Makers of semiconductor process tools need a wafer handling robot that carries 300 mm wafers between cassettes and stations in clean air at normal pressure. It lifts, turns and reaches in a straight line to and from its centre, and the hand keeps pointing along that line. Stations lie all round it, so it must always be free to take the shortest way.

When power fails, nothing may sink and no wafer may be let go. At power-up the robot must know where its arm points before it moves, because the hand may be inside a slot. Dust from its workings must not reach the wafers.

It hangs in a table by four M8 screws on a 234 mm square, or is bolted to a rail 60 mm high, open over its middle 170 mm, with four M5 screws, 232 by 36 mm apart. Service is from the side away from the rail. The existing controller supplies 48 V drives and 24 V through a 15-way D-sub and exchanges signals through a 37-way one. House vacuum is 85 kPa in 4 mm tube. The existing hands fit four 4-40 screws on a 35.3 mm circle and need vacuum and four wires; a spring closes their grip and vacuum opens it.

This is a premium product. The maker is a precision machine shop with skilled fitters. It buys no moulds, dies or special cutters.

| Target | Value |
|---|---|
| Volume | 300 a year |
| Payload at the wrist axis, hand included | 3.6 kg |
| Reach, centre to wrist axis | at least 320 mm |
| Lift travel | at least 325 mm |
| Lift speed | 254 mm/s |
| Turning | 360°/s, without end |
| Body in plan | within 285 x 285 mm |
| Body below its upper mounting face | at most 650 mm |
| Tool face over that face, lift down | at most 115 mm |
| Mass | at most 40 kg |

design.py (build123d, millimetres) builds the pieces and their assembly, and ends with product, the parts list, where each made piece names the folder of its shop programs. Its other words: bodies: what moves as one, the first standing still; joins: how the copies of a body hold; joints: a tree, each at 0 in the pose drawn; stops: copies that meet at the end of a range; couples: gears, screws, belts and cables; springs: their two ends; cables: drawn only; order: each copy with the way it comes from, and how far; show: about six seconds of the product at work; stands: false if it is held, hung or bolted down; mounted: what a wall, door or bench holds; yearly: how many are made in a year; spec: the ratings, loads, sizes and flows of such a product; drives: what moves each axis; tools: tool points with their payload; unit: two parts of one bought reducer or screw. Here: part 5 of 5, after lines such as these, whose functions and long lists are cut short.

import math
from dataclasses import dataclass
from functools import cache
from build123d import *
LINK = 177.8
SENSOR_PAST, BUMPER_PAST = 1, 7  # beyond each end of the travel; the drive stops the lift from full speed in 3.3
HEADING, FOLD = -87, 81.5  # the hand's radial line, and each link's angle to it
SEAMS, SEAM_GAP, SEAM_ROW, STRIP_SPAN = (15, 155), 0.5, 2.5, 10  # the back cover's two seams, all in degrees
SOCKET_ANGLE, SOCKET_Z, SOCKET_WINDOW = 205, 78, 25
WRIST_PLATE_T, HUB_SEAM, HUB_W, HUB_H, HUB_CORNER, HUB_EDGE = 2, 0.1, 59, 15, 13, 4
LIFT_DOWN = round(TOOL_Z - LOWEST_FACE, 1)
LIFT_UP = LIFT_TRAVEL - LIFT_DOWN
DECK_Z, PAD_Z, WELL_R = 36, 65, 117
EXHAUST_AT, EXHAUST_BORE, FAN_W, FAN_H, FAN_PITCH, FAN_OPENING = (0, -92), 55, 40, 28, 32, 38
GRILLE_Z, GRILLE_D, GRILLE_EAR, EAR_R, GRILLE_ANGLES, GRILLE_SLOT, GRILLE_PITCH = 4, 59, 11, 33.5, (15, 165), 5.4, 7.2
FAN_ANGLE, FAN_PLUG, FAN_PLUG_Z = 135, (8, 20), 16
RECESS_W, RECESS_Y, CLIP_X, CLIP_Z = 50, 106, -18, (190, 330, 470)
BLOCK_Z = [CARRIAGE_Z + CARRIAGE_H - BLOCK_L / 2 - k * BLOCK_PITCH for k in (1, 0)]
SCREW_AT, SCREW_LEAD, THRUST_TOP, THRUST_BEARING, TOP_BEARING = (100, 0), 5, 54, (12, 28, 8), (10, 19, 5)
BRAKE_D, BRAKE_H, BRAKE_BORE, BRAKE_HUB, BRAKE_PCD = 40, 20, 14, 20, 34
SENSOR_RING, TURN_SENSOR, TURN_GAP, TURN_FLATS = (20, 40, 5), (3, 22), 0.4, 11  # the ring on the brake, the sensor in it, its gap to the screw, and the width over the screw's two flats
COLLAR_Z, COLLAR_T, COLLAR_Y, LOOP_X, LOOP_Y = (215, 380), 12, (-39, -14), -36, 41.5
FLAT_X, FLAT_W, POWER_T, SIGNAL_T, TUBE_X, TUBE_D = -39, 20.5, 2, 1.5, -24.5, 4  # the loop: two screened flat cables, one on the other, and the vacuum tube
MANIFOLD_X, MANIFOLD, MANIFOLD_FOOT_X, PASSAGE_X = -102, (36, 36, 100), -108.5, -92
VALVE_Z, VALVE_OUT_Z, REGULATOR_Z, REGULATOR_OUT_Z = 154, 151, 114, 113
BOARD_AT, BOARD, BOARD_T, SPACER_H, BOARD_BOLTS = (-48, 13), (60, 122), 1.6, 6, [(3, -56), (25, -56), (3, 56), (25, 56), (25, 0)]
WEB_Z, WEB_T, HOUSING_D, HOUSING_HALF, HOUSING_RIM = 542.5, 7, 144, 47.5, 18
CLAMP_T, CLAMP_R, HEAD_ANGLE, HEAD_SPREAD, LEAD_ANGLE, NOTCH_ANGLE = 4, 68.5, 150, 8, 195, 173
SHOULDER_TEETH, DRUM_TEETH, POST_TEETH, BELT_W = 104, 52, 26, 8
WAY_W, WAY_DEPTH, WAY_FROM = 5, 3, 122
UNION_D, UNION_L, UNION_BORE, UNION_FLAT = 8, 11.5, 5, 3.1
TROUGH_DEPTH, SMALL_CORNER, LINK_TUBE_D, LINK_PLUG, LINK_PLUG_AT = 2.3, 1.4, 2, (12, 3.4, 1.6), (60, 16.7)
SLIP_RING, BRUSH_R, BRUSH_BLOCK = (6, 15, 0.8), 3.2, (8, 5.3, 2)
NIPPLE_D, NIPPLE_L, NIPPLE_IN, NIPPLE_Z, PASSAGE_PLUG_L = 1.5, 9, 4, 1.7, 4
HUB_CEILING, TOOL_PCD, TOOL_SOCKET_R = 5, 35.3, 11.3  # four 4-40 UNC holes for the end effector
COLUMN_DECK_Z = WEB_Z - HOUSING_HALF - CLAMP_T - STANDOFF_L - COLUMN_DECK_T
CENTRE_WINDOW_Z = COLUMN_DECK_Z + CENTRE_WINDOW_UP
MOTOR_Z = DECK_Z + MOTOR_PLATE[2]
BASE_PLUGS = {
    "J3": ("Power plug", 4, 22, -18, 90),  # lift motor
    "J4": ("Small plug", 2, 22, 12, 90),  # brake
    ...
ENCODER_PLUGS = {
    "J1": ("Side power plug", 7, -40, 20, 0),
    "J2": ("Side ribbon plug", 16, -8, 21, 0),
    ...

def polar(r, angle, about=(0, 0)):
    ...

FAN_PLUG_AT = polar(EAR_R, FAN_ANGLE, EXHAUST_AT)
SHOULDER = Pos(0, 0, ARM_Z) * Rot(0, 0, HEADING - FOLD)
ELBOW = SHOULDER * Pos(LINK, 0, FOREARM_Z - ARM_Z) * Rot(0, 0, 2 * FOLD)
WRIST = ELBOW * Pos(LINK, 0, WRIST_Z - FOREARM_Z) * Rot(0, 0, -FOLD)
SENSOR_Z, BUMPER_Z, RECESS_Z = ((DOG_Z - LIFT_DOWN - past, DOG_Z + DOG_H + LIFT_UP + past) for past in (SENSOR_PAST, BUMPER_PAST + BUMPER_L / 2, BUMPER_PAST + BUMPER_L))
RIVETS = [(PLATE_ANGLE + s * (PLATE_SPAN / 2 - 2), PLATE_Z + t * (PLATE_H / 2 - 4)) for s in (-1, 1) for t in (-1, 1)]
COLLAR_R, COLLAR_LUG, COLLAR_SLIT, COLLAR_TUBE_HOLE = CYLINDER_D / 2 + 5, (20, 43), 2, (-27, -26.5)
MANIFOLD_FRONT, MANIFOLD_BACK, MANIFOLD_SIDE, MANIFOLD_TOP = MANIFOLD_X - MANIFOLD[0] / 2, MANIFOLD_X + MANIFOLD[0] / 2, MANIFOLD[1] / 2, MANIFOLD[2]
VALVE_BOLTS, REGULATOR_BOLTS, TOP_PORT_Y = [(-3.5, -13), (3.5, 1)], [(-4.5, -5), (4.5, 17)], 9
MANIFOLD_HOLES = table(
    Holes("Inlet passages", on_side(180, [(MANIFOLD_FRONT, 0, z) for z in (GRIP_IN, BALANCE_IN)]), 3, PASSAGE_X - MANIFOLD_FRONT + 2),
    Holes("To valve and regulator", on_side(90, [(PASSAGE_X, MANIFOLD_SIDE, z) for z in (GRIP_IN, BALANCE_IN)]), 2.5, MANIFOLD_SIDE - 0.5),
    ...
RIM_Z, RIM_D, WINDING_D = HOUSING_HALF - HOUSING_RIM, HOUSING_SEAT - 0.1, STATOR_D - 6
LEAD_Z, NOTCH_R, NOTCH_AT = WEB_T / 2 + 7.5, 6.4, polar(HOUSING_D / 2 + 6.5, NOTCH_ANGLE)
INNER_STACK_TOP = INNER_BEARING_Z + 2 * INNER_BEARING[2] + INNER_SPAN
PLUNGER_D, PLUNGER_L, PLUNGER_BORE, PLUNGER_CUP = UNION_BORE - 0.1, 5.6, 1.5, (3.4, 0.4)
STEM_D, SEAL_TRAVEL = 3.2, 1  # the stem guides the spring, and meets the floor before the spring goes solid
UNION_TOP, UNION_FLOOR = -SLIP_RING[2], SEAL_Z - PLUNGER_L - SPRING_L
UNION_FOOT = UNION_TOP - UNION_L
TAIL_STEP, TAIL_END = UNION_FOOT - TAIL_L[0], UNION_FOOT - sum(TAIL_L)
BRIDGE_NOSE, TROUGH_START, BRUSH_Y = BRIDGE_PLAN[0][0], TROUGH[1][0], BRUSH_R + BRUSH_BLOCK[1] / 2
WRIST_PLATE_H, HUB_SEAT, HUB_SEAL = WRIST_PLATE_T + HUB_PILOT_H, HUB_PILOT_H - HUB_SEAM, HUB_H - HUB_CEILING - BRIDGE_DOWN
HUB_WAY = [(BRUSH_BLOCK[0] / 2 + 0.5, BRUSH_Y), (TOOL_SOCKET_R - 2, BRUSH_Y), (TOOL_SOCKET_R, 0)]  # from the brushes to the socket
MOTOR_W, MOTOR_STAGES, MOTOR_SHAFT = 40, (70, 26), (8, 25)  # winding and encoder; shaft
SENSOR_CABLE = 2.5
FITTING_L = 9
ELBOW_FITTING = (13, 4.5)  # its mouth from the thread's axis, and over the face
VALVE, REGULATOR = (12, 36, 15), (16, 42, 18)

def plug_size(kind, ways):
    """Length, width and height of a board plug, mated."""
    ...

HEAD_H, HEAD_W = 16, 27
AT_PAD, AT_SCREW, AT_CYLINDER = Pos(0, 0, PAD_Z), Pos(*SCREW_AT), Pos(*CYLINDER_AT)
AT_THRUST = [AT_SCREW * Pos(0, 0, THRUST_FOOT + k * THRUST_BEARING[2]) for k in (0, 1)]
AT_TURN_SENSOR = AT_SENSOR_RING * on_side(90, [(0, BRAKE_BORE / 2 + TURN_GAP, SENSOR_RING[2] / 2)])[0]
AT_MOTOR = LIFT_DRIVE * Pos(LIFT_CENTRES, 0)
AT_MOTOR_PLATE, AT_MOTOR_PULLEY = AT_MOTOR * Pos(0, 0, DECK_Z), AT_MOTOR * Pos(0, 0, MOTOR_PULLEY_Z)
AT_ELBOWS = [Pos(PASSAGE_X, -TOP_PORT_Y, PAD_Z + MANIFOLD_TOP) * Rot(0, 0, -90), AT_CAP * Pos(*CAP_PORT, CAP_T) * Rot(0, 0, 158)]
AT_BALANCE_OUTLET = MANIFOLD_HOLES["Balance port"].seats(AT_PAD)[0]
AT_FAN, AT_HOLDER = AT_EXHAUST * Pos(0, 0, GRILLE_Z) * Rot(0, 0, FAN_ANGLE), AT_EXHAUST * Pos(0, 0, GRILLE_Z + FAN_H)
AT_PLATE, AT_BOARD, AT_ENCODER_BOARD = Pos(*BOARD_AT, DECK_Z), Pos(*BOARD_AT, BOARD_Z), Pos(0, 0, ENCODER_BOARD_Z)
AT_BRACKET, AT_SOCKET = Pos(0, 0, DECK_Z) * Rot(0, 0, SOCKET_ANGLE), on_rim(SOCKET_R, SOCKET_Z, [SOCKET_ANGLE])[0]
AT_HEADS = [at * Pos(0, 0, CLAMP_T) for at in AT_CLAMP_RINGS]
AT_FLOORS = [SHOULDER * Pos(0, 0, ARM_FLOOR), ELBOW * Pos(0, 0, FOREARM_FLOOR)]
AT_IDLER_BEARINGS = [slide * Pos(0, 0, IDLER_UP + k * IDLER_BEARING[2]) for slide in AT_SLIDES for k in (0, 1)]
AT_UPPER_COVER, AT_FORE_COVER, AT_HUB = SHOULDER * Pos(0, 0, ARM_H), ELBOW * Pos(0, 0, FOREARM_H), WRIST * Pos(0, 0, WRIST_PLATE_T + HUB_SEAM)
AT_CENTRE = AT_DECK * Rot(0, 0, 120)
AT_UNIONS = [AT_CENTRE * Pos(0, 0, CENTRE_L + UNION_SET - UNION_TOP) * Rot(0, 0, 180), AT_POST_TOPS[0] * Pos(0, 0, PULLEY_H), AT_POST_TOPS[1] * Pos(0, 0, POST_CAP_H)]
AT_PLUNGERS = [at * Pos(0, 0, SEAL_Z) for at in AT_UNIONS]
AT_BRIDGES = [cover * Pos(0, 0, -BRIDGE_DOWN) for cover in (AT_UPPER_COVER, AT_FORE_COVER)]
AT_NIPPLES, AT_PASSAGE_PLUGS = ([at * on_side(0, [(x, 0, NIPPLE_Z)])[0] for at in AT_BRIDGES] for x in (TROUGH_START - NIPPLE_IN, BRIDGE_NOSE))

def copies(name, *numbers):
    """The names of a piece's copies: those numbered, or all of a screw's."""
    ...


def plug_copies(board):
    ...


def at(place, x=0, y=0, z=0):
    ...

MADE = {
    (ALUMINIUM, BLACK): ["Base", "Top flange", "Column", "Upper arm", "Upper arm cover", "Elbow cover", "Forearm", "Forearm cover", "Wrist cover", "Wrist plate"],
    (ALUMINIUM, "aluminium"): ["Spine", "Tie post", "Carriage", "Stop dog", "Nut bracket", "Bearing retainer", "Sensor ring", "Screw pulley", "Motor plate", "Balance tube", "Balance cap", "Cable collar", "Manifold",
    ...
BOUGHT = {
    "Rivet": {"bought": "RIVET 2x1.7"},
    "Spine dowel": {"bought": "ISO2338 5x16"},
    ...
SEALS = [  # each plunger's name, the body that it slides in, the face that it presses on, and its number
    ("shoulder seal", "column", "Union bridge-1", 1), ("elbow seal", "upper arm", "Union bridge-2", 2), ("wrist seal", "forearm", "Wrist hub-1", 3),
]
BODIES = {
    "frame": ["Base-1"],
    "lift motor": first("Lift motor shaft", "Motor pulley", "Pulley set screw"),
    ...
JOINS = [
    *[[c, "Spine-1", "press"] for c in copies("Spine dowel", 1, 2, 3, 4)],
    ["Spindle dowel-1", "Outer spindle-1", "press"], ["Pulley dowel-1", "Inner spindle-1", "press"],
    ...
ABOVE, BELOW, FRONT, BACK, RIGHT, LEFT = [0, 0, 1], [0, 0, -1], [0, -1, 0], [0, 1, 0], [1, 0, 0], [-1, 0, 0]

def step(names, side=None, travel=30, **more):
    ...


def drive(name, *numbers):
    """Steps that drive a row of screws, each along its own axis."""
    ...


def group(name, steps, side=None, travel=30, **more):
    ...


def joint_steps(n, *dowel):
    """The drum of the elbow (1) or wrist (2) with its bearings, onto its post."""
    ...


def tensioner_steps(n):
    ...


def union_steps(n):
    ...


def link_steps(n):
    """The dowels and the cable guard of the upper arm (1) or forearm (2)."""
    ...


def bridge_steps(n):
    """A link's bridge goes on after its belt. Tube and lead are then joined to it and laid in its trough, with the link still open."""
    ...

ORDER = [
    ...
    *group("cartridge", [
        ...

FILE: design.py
        *group("column deck", [
            step("Column deck-1"), step("Centre tube-1", ABOVE), step("Centre guide-1", ABOVE), step(copies("Board spacer", 6, 7, 8, 9), ABOVE),
            *group("encoder board", [step("Encoder board-1"), step(plug_copies(AT_ENCODER_BOARD), ABOVE)], BACK, 70), *drive("Encoder board screw"),
            step("Cable clamp-4", BACK), *drive("Cable clamp screw", 7, 8),
            *group("balance cylinder", [
                step("Balance tube-1"),
                *group("piston", [step("Piston-1"), step("Cylinder seal-2", ABOVE), step("Piston stud-1", ABOVE), step("Piston rod-1", ABOVE)], ABOVE, 410),
                *group("cylinder cap", [
                    step("Balance cap-1"), step("Cylinder seal-1", BELOW), step("Rod seal-1", ABOVE), step("Rod bush-1", ABOVE), step("Washer-1", ABOVE), *drive("Bush screw"), step("Elbow fitting-2", ABOVE),
                ], ABOVE, 50),
                *drive("Cylinder screw"), step("Cable collar-2", BELOW, 400), step("Cable collar-1", BELOW, 230), step(copies("Collar dowel", 1, 2), RIGHT, 10), *drive("Pinch screw"), step(copies("Grommet", 1, 2), ABOVE),
                step(copies("Cable clamp", 1, 2), FRONT), step("Cable clamp-3", BACK), *drive("Cable clamp screw", 1, 2, 3, 4, 5, 6),
            ], BELOW, 30),
            step("Rod washer-1", ABOVE), *drive("Rod screw"),
        ], BELOW, 220), *drive("Deck screw"),
        *union_steps(1),  # set for height by a gauge on the outer spindle's face, so that the long stack under it doesn't count
    ], ABOVE, 640), *drive("Column screw", *range(7, 13)),
    *group("shell", [
        step("Shell-1"), step("Name plate-1", LEFT), *[step(f"Rivet-{n}", [*polar(1, a), 0], 10) for n, (a, _) in enumerate(RIVETS, 1)],
        *[step(f"Seam strip-{n}", [*polar(-1, a), 0]) for n, a in enumerate(SEAMS, 1)], *drive("Shell screw"),
    ], ABOVE, 600),
    step("Back cover-1", BACK, 110), *drive("Back cover screw"), *drive("Strip screw"), step(copies("Vacuum inlet", 1, 2), LEFT),
    step("Top flange-1", ABOVE, 100), *drive("Flange screw"),
    *group("upper arm", [step("Upper arm-1"), step("Joint post-1", ABOVE), *drive("Elbow post screw"), step("Elbow grommet-1", ABOVE), *link_steps(1), step("Access plate-1", BELOW), *drive("Setting plug")], ABOVE, 40),
    *drive("Upper arm screw"), step("Shoulder pulley-1", ABOVE, 40), *drive("Shoulder pulley screw"),
    *joint_steps(1, step("Elbow dowel-1", ABOVE)), *group("post pulley", [step("Post pulley-1"), step("Post dowel-1", BELOW)], ABOVE, 30), *drive("Post pulley screw"), *union_steps(2),
    *tensioner_steps(1), step("Upper belt-1", in_place="wound"), *drive("Slide screw", 1, 2),
    *bridge_steps(1), step("Upper arm cover-1", ABOVE, 40), step("Elbow cover-1", ABOVE, 40), *drive("Upper cover screw"), *drive("Elbow cover screw"),
    *group("forearm", [step("Forearm-1"), step("Joint post-2", ABOVE), *drive("Wrist post screw"), step("Wrist grommet-1", ABOVE), *link_steps(2)], ABOVE, 40), *drive("Forearm screw"),
    *joint_steps(2), step("Post cap-1", ABOVE), *drive("Post cap screw"), *union_steps(3),
    *tensioner_steps(2), step("Fore belt-1", in_place="wound"), *drive("Slide screw", 3, 4),
    *bridge_steps(2), step("Wrist cover-1", ABOVE), *drive("Wrist cover screw"),
    # With the links pinned in line and the belt tight, the hand is turned onto their line before its screws are tightened
    *group("wrist plate", [step("Wrist plate-1"), step("Wrist dowel-1", ABOVE)], ABOVE),
    *group("wrist hub", [step("Wrist hub-1"), step("Brush block-3", BELOW), step("Tool socket-1", ABOVE)], ABOVE), *drive("Hub screw"),
    step("Forearm cover-1", ABOVE, 40), *drive("Fore cover screw"),
]

# ---------------------------------------------------------------- Cables and tubes
# Rails, all from the controller through the 15-way connector:
#   48 V PWM, three drives: lift 2.6 A (6.5 A peak), shoulder and elbow 2 A each (4.5 A peak)
#   24 V brake output, 0.3 A: the ball screw's brake and the two braking relays, with a 28 V suppressor on the base board
#   24 V, 1.2 A, fused at 2 A: fan, valve (switched on the base board), vacuum switch, limit and turn sensors; the prealigner socket
#     behind a 0.2 A self-resetting fuse; the tool wires behind an electronic fuse that holds them to 0.25 A, half the slip rings' rating
#   5 V, 0.4 A, from the base board's converter: lift encoder and both read heads
# The stop button and the limit sensors have the drives stop at peak torque; the controller then cuts the drives and the
# brake output. It cuts both at once when power fails or the loop through both connectors opens. Without that output the
# brake closes, and the relays on the encoder board part the ring motors from their drives and short their windings.
# The base board counts the turn sensor's edges against the lift encoder. When they differ by two, it cuts the brake's
# current and opens that loop.
# Lift motor, brake, encoder: base board J3, J4, J5. Limit sensors J8, J9, valve J10, vacuum switch J11, socket J12,
# fan J13 and the plug beside it, turn sensor J14.
# Ring motors: base board J6, power loop, encoder board J1, relays K1 and K2, then J3 and J5.
# Read heads (absolute, so the arm knows its pose and commutation at power-up): encoder board J4 and J6, J2, signal loop,
# base board J7, 37-way connector.
# Tool wires, a flat lead of four: encoder board J7, three slip rings with a plug in each link, socket in the hub.
def run(body, d, points, place=Location()):
    """Points and headings of a cable that follows straight lines between corners, and rounds each corner."""
    points, out = [(place * Pos(*p)).position for p in points], []
    ways = [(b - a).normalized() for a, b in zip(points, points[1:])]
    out.append((points[0], ways[0]))
    for corner, before, after in zip(points[1:], ways, ways[1:]):
        back = BEND * d * math.tan(math.radians(before.get_angle(after)) / 2)
        out += [(corner - before * back, before), (corner + after * back, after)]
    out.append((points[-1], ways[-1]))
    return [[body, [round(v, 2) for v in p], [round(v, 3) for v in w]] for k, (p, w) in enumerate(out) if not k or (p - out[k - 1][0]).length > 0.5]


def cable(d, finish, body, points, place=Location()):
    return {"d": d, "finish": finish, "through": run(body, d, points, place)}


def rising(ref, *heights, plugs=BASE_PLUGS, board=AT_BOARD):
    """The top of an upright plug, and points straight above it."""
    kind, ways, x, y, _ = plugs[ref]
    mouth = at(board, x, y, BOARD_T + plug_size(kind, ways)[2])
    return [mouth, *[(*mouth[:2], z) for z in heights]]


def mouth(ref, up=3):
    """The back of a side-entry plug on the encoder board."""
    kind, ways, x, y, direction = ENCODER_PLUGS[ref]
    return at(AT_ENCODER_BOARD * Pos(x, y, BOARD_T) * Rot(0, 0, direction), 0, plug_size(kind, ways)[1] / 2, up)


def outlet(n):
    return at(AT_ELBOWS[n], ELBOW_FITTING[0], 0, ELBOW_FITTING[1])

def rolling(d, finish, x, under, over, start, end):
    """Up the balance cylinder, over its upper collar, down into the rolling loop and up to the column's deck; under and over are
    the thicknesses that lie beside it in the collars' clamps."""
    rise, fall, back, top = COLLAR_Y[0] - under - d / 2, COLLAR_Y[1] + under + d / 2, LOOP_Y + over + d / 2, COLLAR_Z[1] + COLLAR_T + 20 + under
    fixed = run("frame", TUBE_D, [*start, (x, rise, LOOP_Z), (x, rise, top), (x, fall, top), (x, fall, LOOP_Z)])
    loop = [["frame", [x, (fall + back) / 2, LOOP_Z - (back - fall) / 2], BACK], ["frame", [x, back, LOOP_Z], ABOVE]]
    return {"d": d, "finish": finish, "through": fixed + loop + run("column", d, [(x, back, COLUMN_DECK_Z - 2), (x, back, end[0][2]), *end])}


def to_slip_ring(union, aside):
    """Up beside a union's tail and past its flat."""
    return [at(union, 0, y, z) for y, z in ((aside, UNION_FOOT - 4), (UNION_FLAT + 0.45, UNION_FOOT - 1), (UNION_FLAT + 0.45, UNION_TOP))]


def along_link(body, n):
    """Tube and lead: along the bridge's trough, down between the belt's runs, under the guard and up the post to the next union."""
    bridge, floor, union, sunk, aside, plug = AT_BRIDGES[n], AT_FLOORS[n], AT_UNIONS[n + 1], 1.1 - WAY_DEPTH, 1.8, LINK_PLUG[0] / 2
    tube, to_plug, from_plug = ([at(bridge, x, y, NIPPLE_Z + 0.05) for x, y in points] for points in (
        [(20.5, 0), (50.7, 14), (69.3, 14), (93, 8.2)],
        [(BRUSH_BLOCK[0] / 2, BRUSH_Y), (25, BRUSH_Y), (50, LINK_PLUG_AT[1]), (LINK_PLUG_AT[0] - plug, LINK_PLUG_AT[1])],
        [(LINK_PLUG_AT[0] + plug, LINK_PLUG_AT[1]), (69.6, LINK_PLUG_AT[1]), (93, 10.8)],
    ))
    down = lambda y: [at(floor, x, y, z) for x, z in ((WAY_FROM - 2, 2.5), (WAY_FROM + 10, sunk), (LINK, sunk))]
    return [
        cable(LINK_TUBE_D, TUBE, body, [at(AT_NIPPLES[n], z=NIPPLE_L), *tube, *down(0), at(union, z=TAIL_END)]),
        cable(LEAD_T, WIRE, body, to_plug),
        cable(LEAD_T, WIRE, body, [*from_plug, *down(aside), *to_slip_ring(union, aside)]),
    ]


BEND, LOOP_Z, LOW, GAP_R = 3.2, 198, 63, 75  # bend radius in diameters; the loop's centre; under the carriage; between housing and column
WIRE, TUBE, LEAD_T, LEAD_ASIDE = "black rubber", "#3a7fd0 plastic", 0.7, 2.5
CLIP_Y, TOOL_WIRE_Z = RECESS_Y - SENSOR_CABLE / 2 - 0.1, CENTRE_WINDOW_Z - 1
MOTOR_LEADS = [at(AT_MOTOR, width / 2, 0, MOTOR_Z + z) for width, z in ((MOTOR_W, 58), (MOTOR_W - 3, 83))]
CABLES = [
    cable(4, WIRE, "frame", [*rising("J3", MOTOR_LEADS[0][2]), at(AT_MOTOR, 36, 0, MOTOR_LEADS[0][2]), MOTOR_LEADS[0]]),
    cable(2.5, WIRE, "frame", [*rising("J4", LOW), (-6, 58, LOW), (68, 58, LOW), (SCREW_AT[0], 36, LOW), (SCREW_AT[0], 36, 80), (SCREW_AT[0], BRAKE_D / 2, 80)]),
    cable(4, "grey rubber", "frame", [*rising("J5", MOTOR_LEADS[1][2]), MOTOR_LEADS[1]]),
    cable(SENSOR_CABLE, WIRE, "frame", [*rising("J8", LOW), (-14.5, 60, LOW), (-14.5, 85, LOW), (-14.5, 85, 95), (-14.5, 93, 105), (-14.5, 93, SENSOR_Z[0] - 3.2)]),
    cable(SENSOR_CABLE, WIRE, "frame", [*rising("J9", LOW), (CLIP_X, 63, LOW), (CLIP_X, 86, LOW), (CLIP_X, 86, 130), (CLIP_X, CLIP_Y, 165), (CLIP_X, CLIP_Y, 482), (-15, 101, 496), (-15, 101, SENSOR_Z[1] - 3.2)]),
    cable(2.5, WIRE, "frame", [*rising("J10", LOW), (-76, 26, LOW), (MANIFOLD_FOOT_X, 26, LOW), (MANIFOLD_FOOT_X, 26, 165), (PASSAGE_X - VALVE[0] / 2, 26, 165)]),
    cable(2.5, WIRE, "frame", [*rising("J11", LOW), (-84, 31, LOW), (MANIFOLD_FOOT_X, 31, LOW), (MANIFOLD_FOOT_X, 31, 188), (PASSAGE_X, TOP_PORT_Y, 188), (PASSAGE_X, TOP_PORT_Y, PAD_Z + MANIFOLD_TOP + 12)]),
    cable(2.2, WIRE, "frame", [*rising("J12", 62.5), (*polar(90, SOCKET_ANGLE), 62.5), (*polar(90, SOCKET_ANGLE), SOCKET_Z), at(AT_SOCKET, z=-12)]),
    cable(2.5, WIRE, "frame", [*rising("J13", LOW), (*FAN_PLUG_AT, LOW), (*FAN_PLUG_AT, FAN_PLUG_Z + FAN_PLUG[1])]),
    cable(2.2, WIRE, "frame", [
        *rising("J14", LOW), (-22, 39, LOW), (-8, 62, LOW), (70, 62, LOW), (SCREW_AT[0], 43, LOW), (SCREW_AT[0], 43, at(AT_TURN_SENSOR)[2]), at(AT_TURN_SENSOR, z=TURN_SENSOR[1]),
    ]),
    cable(2.5, WIRE, "frame", [(EAR_R, 0, FAN_PLUG_Z - GRILLE_Z), (EAR_R, 0, 3), (FAN_W / 2, 0, 3)], AT_FAN),
    cable(TUBE_D, TUBE, "frame", [
        at(AT_BALANCE_OUTLET, z=FITTING_L), (PASSAGE_X, -60, REGULATOR_OUT_Z), (-15, -60, REGULATOR_OUT_Z), (-15, -28, 150), (*COLLAR_TUBE_HOLE, 190), (*COLLAR_TUBE_HOLE, outlet(1)[2]), outlet(1),
    ]),
    rolling(POWER_T, "orange rubber", FLAT_X, SIGNAL_T, 0, rising("J6", 90) + [(FLAT_X, -41.5, 150)], [mouth("J1", 4)]),
    rolling(SIGNAL_T, "grey rubber", FLAT_X, 0, POWER_T, rising("J7", 80) + [(FLAT_X, -35, 150)], [mouth("J2", 7.5)]),
    rolling(TUBE_D, TUBE, TUBE_X, 0, 0, [outlet(0), (PASSAGE_X, -56, outlet(0)[2]), (TUBE_X, -56, outlet(0)[2])], [(0, 0, CENTRE_WINDOW_Z - 2), at(AT_UNIONS[0], z=TAIL_END)]),
    cable(LEAD_T, WIRE, "column", [
        *rising("J7", TOOL_WIRE_Z, plugs=ENCODER_PLUGS, board=AT_ENCODER_BOARD), *[at(AT_CENTRE, x, -LEAD_ASIDE, TOOL_WIRE_Z - COLUMN_DECK_Z) for x in (16, 0)], *to_slip_ring(AT_UNIONS[0], LEAD_ASIDE),
    ]),
    *[cable(3.5, "orange rubber", "column", [(*polar(WINDING_D / 2 - 1, a), z), (*polar(GAP_R, a), z), (*polar(GAP_R, a), mouth(ref)[2]), mouth(ref)])
      for a, z, ref in ((LEAD_ANGLE, WEB_Z + LEAD_Z + 1, "J3"), (LEAD_ANGLE + 180, WEB_Z - LEAD_Z + 1, "J5"))],
    cable(3, "grey rubber", "column", [start := at(AT_HEADS[0], 69, HEAD_W / 2, 10), (*polar(GAP_R, NOTCH_ANGLE), start[2]), (*polar(GAP_R, NOTCH_ANGLE), 510), (-GAP_R, -0.5, 484), (-GAP_R, -0.5, mouth("J4")[2]), mouth("J4")]),
    cable(3, "grey rubber", "column", [start := at(AT_HEADS[1], 69, -HEAD_W / 2, 4), (73, 0.5, start[2]), (73, 0.5, mouth("J6")[2]), mouth("J6")]),
    *along_link("upper arm", 0),
    *along_link("forearm", 1),
    cable(LEAD_T, WIRE, "hand", [(BRUSH_BLOCK[0] / 2, BRUSH_Y, HUB_SEAL + 0.7), *[(*p, HUB_SEAL + 0.7) for p in HUB_WAY[1:]], (TOOL_SOCKET_R, 0, HUB_H - HUB_CEILING)], AT_HUB),
]


def hinge(name, on, moves, place):
    return {"name": name, "type": "hinge", "on": on, "moves": moves, "at": at(place), "axis": ABOVE}


def pose(lift, heading, fold):
    """The axes' values that put the hand on a radial line, with the links at that angle to it."""
    return {"lift": lift, "shoulder": heading - HEADING + FOLD - fold, "elbow": 2 * (fold - FOLD)}


product = {
    "name": "300 mm wafer handling robot",
    "yearly": 300,
    "pieces": {
        **{name: {"folder": name.lower().replace(" ", "_"), "material": material, "finish": finish} for (material, finish), names in MADE.items() for name in names},
        **BOUGHT,
    },
    "bodies": BODIES,
    "joins": JOINS,
    "joints": [
        {"name": "lift", "type": "slide", "on": "frame", "moves": "column", "at": [0, 0, sum(BLOCK_Z) / 2], "axis": ABOVE, "range": [-LIFT_DOWN, LIFT_UP]},  # the controller's travel
        hinge("shoulder", "column", "upper arm", SHOULDER),
        hinge("elbow", "upper arm", "forearm", ELBOW),
        hinge("wrist", "forearm", "hand", WRIST),
        hinge("elbow motor", "upper arm", "inner spindle", Pos(0, 0, INNER_STACK_TOP)),  # its bearings are in the column; its angle is counted from the upper arm
        hinge("upper idler", "upper arm", "upper idler", AT_IDLER_BEARINGS[1]),
        hinge("fore idler", "forearm", "fore idler", AT_IDLER_BEARINGS[3]),
        hinge("ball screw", "frame", "ball screw", AT_THRUST[1]),
        hinge("lift motor", "frame", "lift motor", AT_MOTOR_PLATE),
        *[{"name": name, "type": "slide", "on": on, "moves": name, "at": at(AT_PLUNGERS[n - 1], z=-PLUNGER_L / 2), "axis": ABOVE, "range": [-SEAL_TRAVEL, 0]} for name, on, _, n in SEALS],
    ],
    "stops": [
        {"joint": "lift", "at": -LIFT_DOWN - BUMPER_PAST, "between": ["Stop dog-1", "Bumper-1"]},
        {"joint": "lift", "at": LIFT_UP + BUMPER_PAST, "between": ["Stop dog-1", "Bumper-2"]},
        *[{"joint": name, "at": end, "between": [f"Seal plunger-{n}", other]} for name, _, face, n in SEALS for end, other in ((-SEAL_TRAVEL, f"Union body-{n}"), (0, face))],
    ],
    "springs": [{"copy": f"Seal spring-{n}", "from": [on, at(AT_UNIONS[n - 1], z=UNION_FLOOR)], "to": [name, at(AT_PLUNGERS[n - 1], z=-PLUNGER_L)]} for name, on, _, n in SEALS],
    "couples": [
        {"follows": "ball screw", "drive": "lift", "ratio": -360 / SCREW_LEAD, "between": ["Ball screw-1", "Ball nut-1"], "unit": True},
        {"follows": "lift motor", "drive": "ball screw", "ratio": 1, "between": ["Motor pulley-1", "Screw pulley-1"], "belt": "Lift belt-1"},
        {"follows": "elbow motor", "drive": "elbow", "ratio": DRUM_TEETH / SHOULDER_TEETH, "between": ["Shoulder pulley-1", "Joint drum-1"], "belt": "Upper belt-1"},
        {"follows": "wrist", "drive": "elbow", "ratio": -POST_TEETH / DRUM_TEETH, "between": ["Joint drum-2", "Post pulley-1"], "belt": "Fore belt-1"},
        {"follows": "upper idler", "drive": "elbow", "between": ["Idler-1", "Joint drum-1"], "belt": "Upper belt-1", "crossed": True},
        {"follows": "fore idler", "drive": "wrist", "between": ["Idler-2", "Joint drum-2"], "belt": "Fore belt-1", "crossed": True},
    ],
    "drives": [
        {"joint": "lift", "by": ["Lift motor-1", "Lift motor shaft-1"], "rated": 360, "peak": 900, "speed": 254, "brake": True},  # 0.32 N m on a 5 mm lead, at 90 %; the screw's brake holds 500 N
        {"joint": "shoulder", "by": ["Stator-1", "Rotor-1"], "rated": 4.5, "peak": 10, "speed": 360},
        {"joint": "elbow", "by": ["Stator-2", "Rotor-2"], "rated": 2.2, "peak": 5, "speed": 720, "with": "shoulder"},
    ],
    "tools": [{"on": "Wrist hub-1", "at": at(AT_HUB, z=HUB_H), "payload_kg": 3.6}],
    "stands": False,  # at work it is bolted to a wall by its base, or hung in a table by its flange
    "mounted": ["Base-1"],
    "cables": CABLES,
    "order": ORDER,
    "show": [
        {"move": pose(20, HEADING, 12), "seconds": 1},
        {"move": pose(30, HEADING, 12), "seconds": 0.3},
        {"move": pose(30, HEADING, FOLD), "seconds": 0.9},
        {"move": pose(340, HEADING + 110, FOLD), "seconds": 1.5},
        {"move": pose(340, HEADING + 110, 12), "seconds": 0.9},
        {"move": pose(330, HEADING + 110, 12), "seconds": 0.3},
        {"move": pose(330, HEADING + 110, FOLD), "seconds": 0.9},
        {"move": pose(0, HEADING, FOLD), "seconds": 1.5},
    ],
    "spec": {
        "grams": 36000,
        "volts": 48,  # from the controller's drives
        "flows": [
            {"of": "air", "bar": 0.85, "in": start, "out": at(inlet, z=FITTING_L - 1), "bore": 2}
            for start, inlet in zip((at(AT_ELBOWS[0], ELBOW_FITTING[0] - 1, 0, ELBOW_FITTING[1]), at(AT_BALANCE_OUTLET, z=FITTING_L - 1)), MANIFOLD_HOLES["Inlets"].seats(AT_PAD))
        ],
    },
}
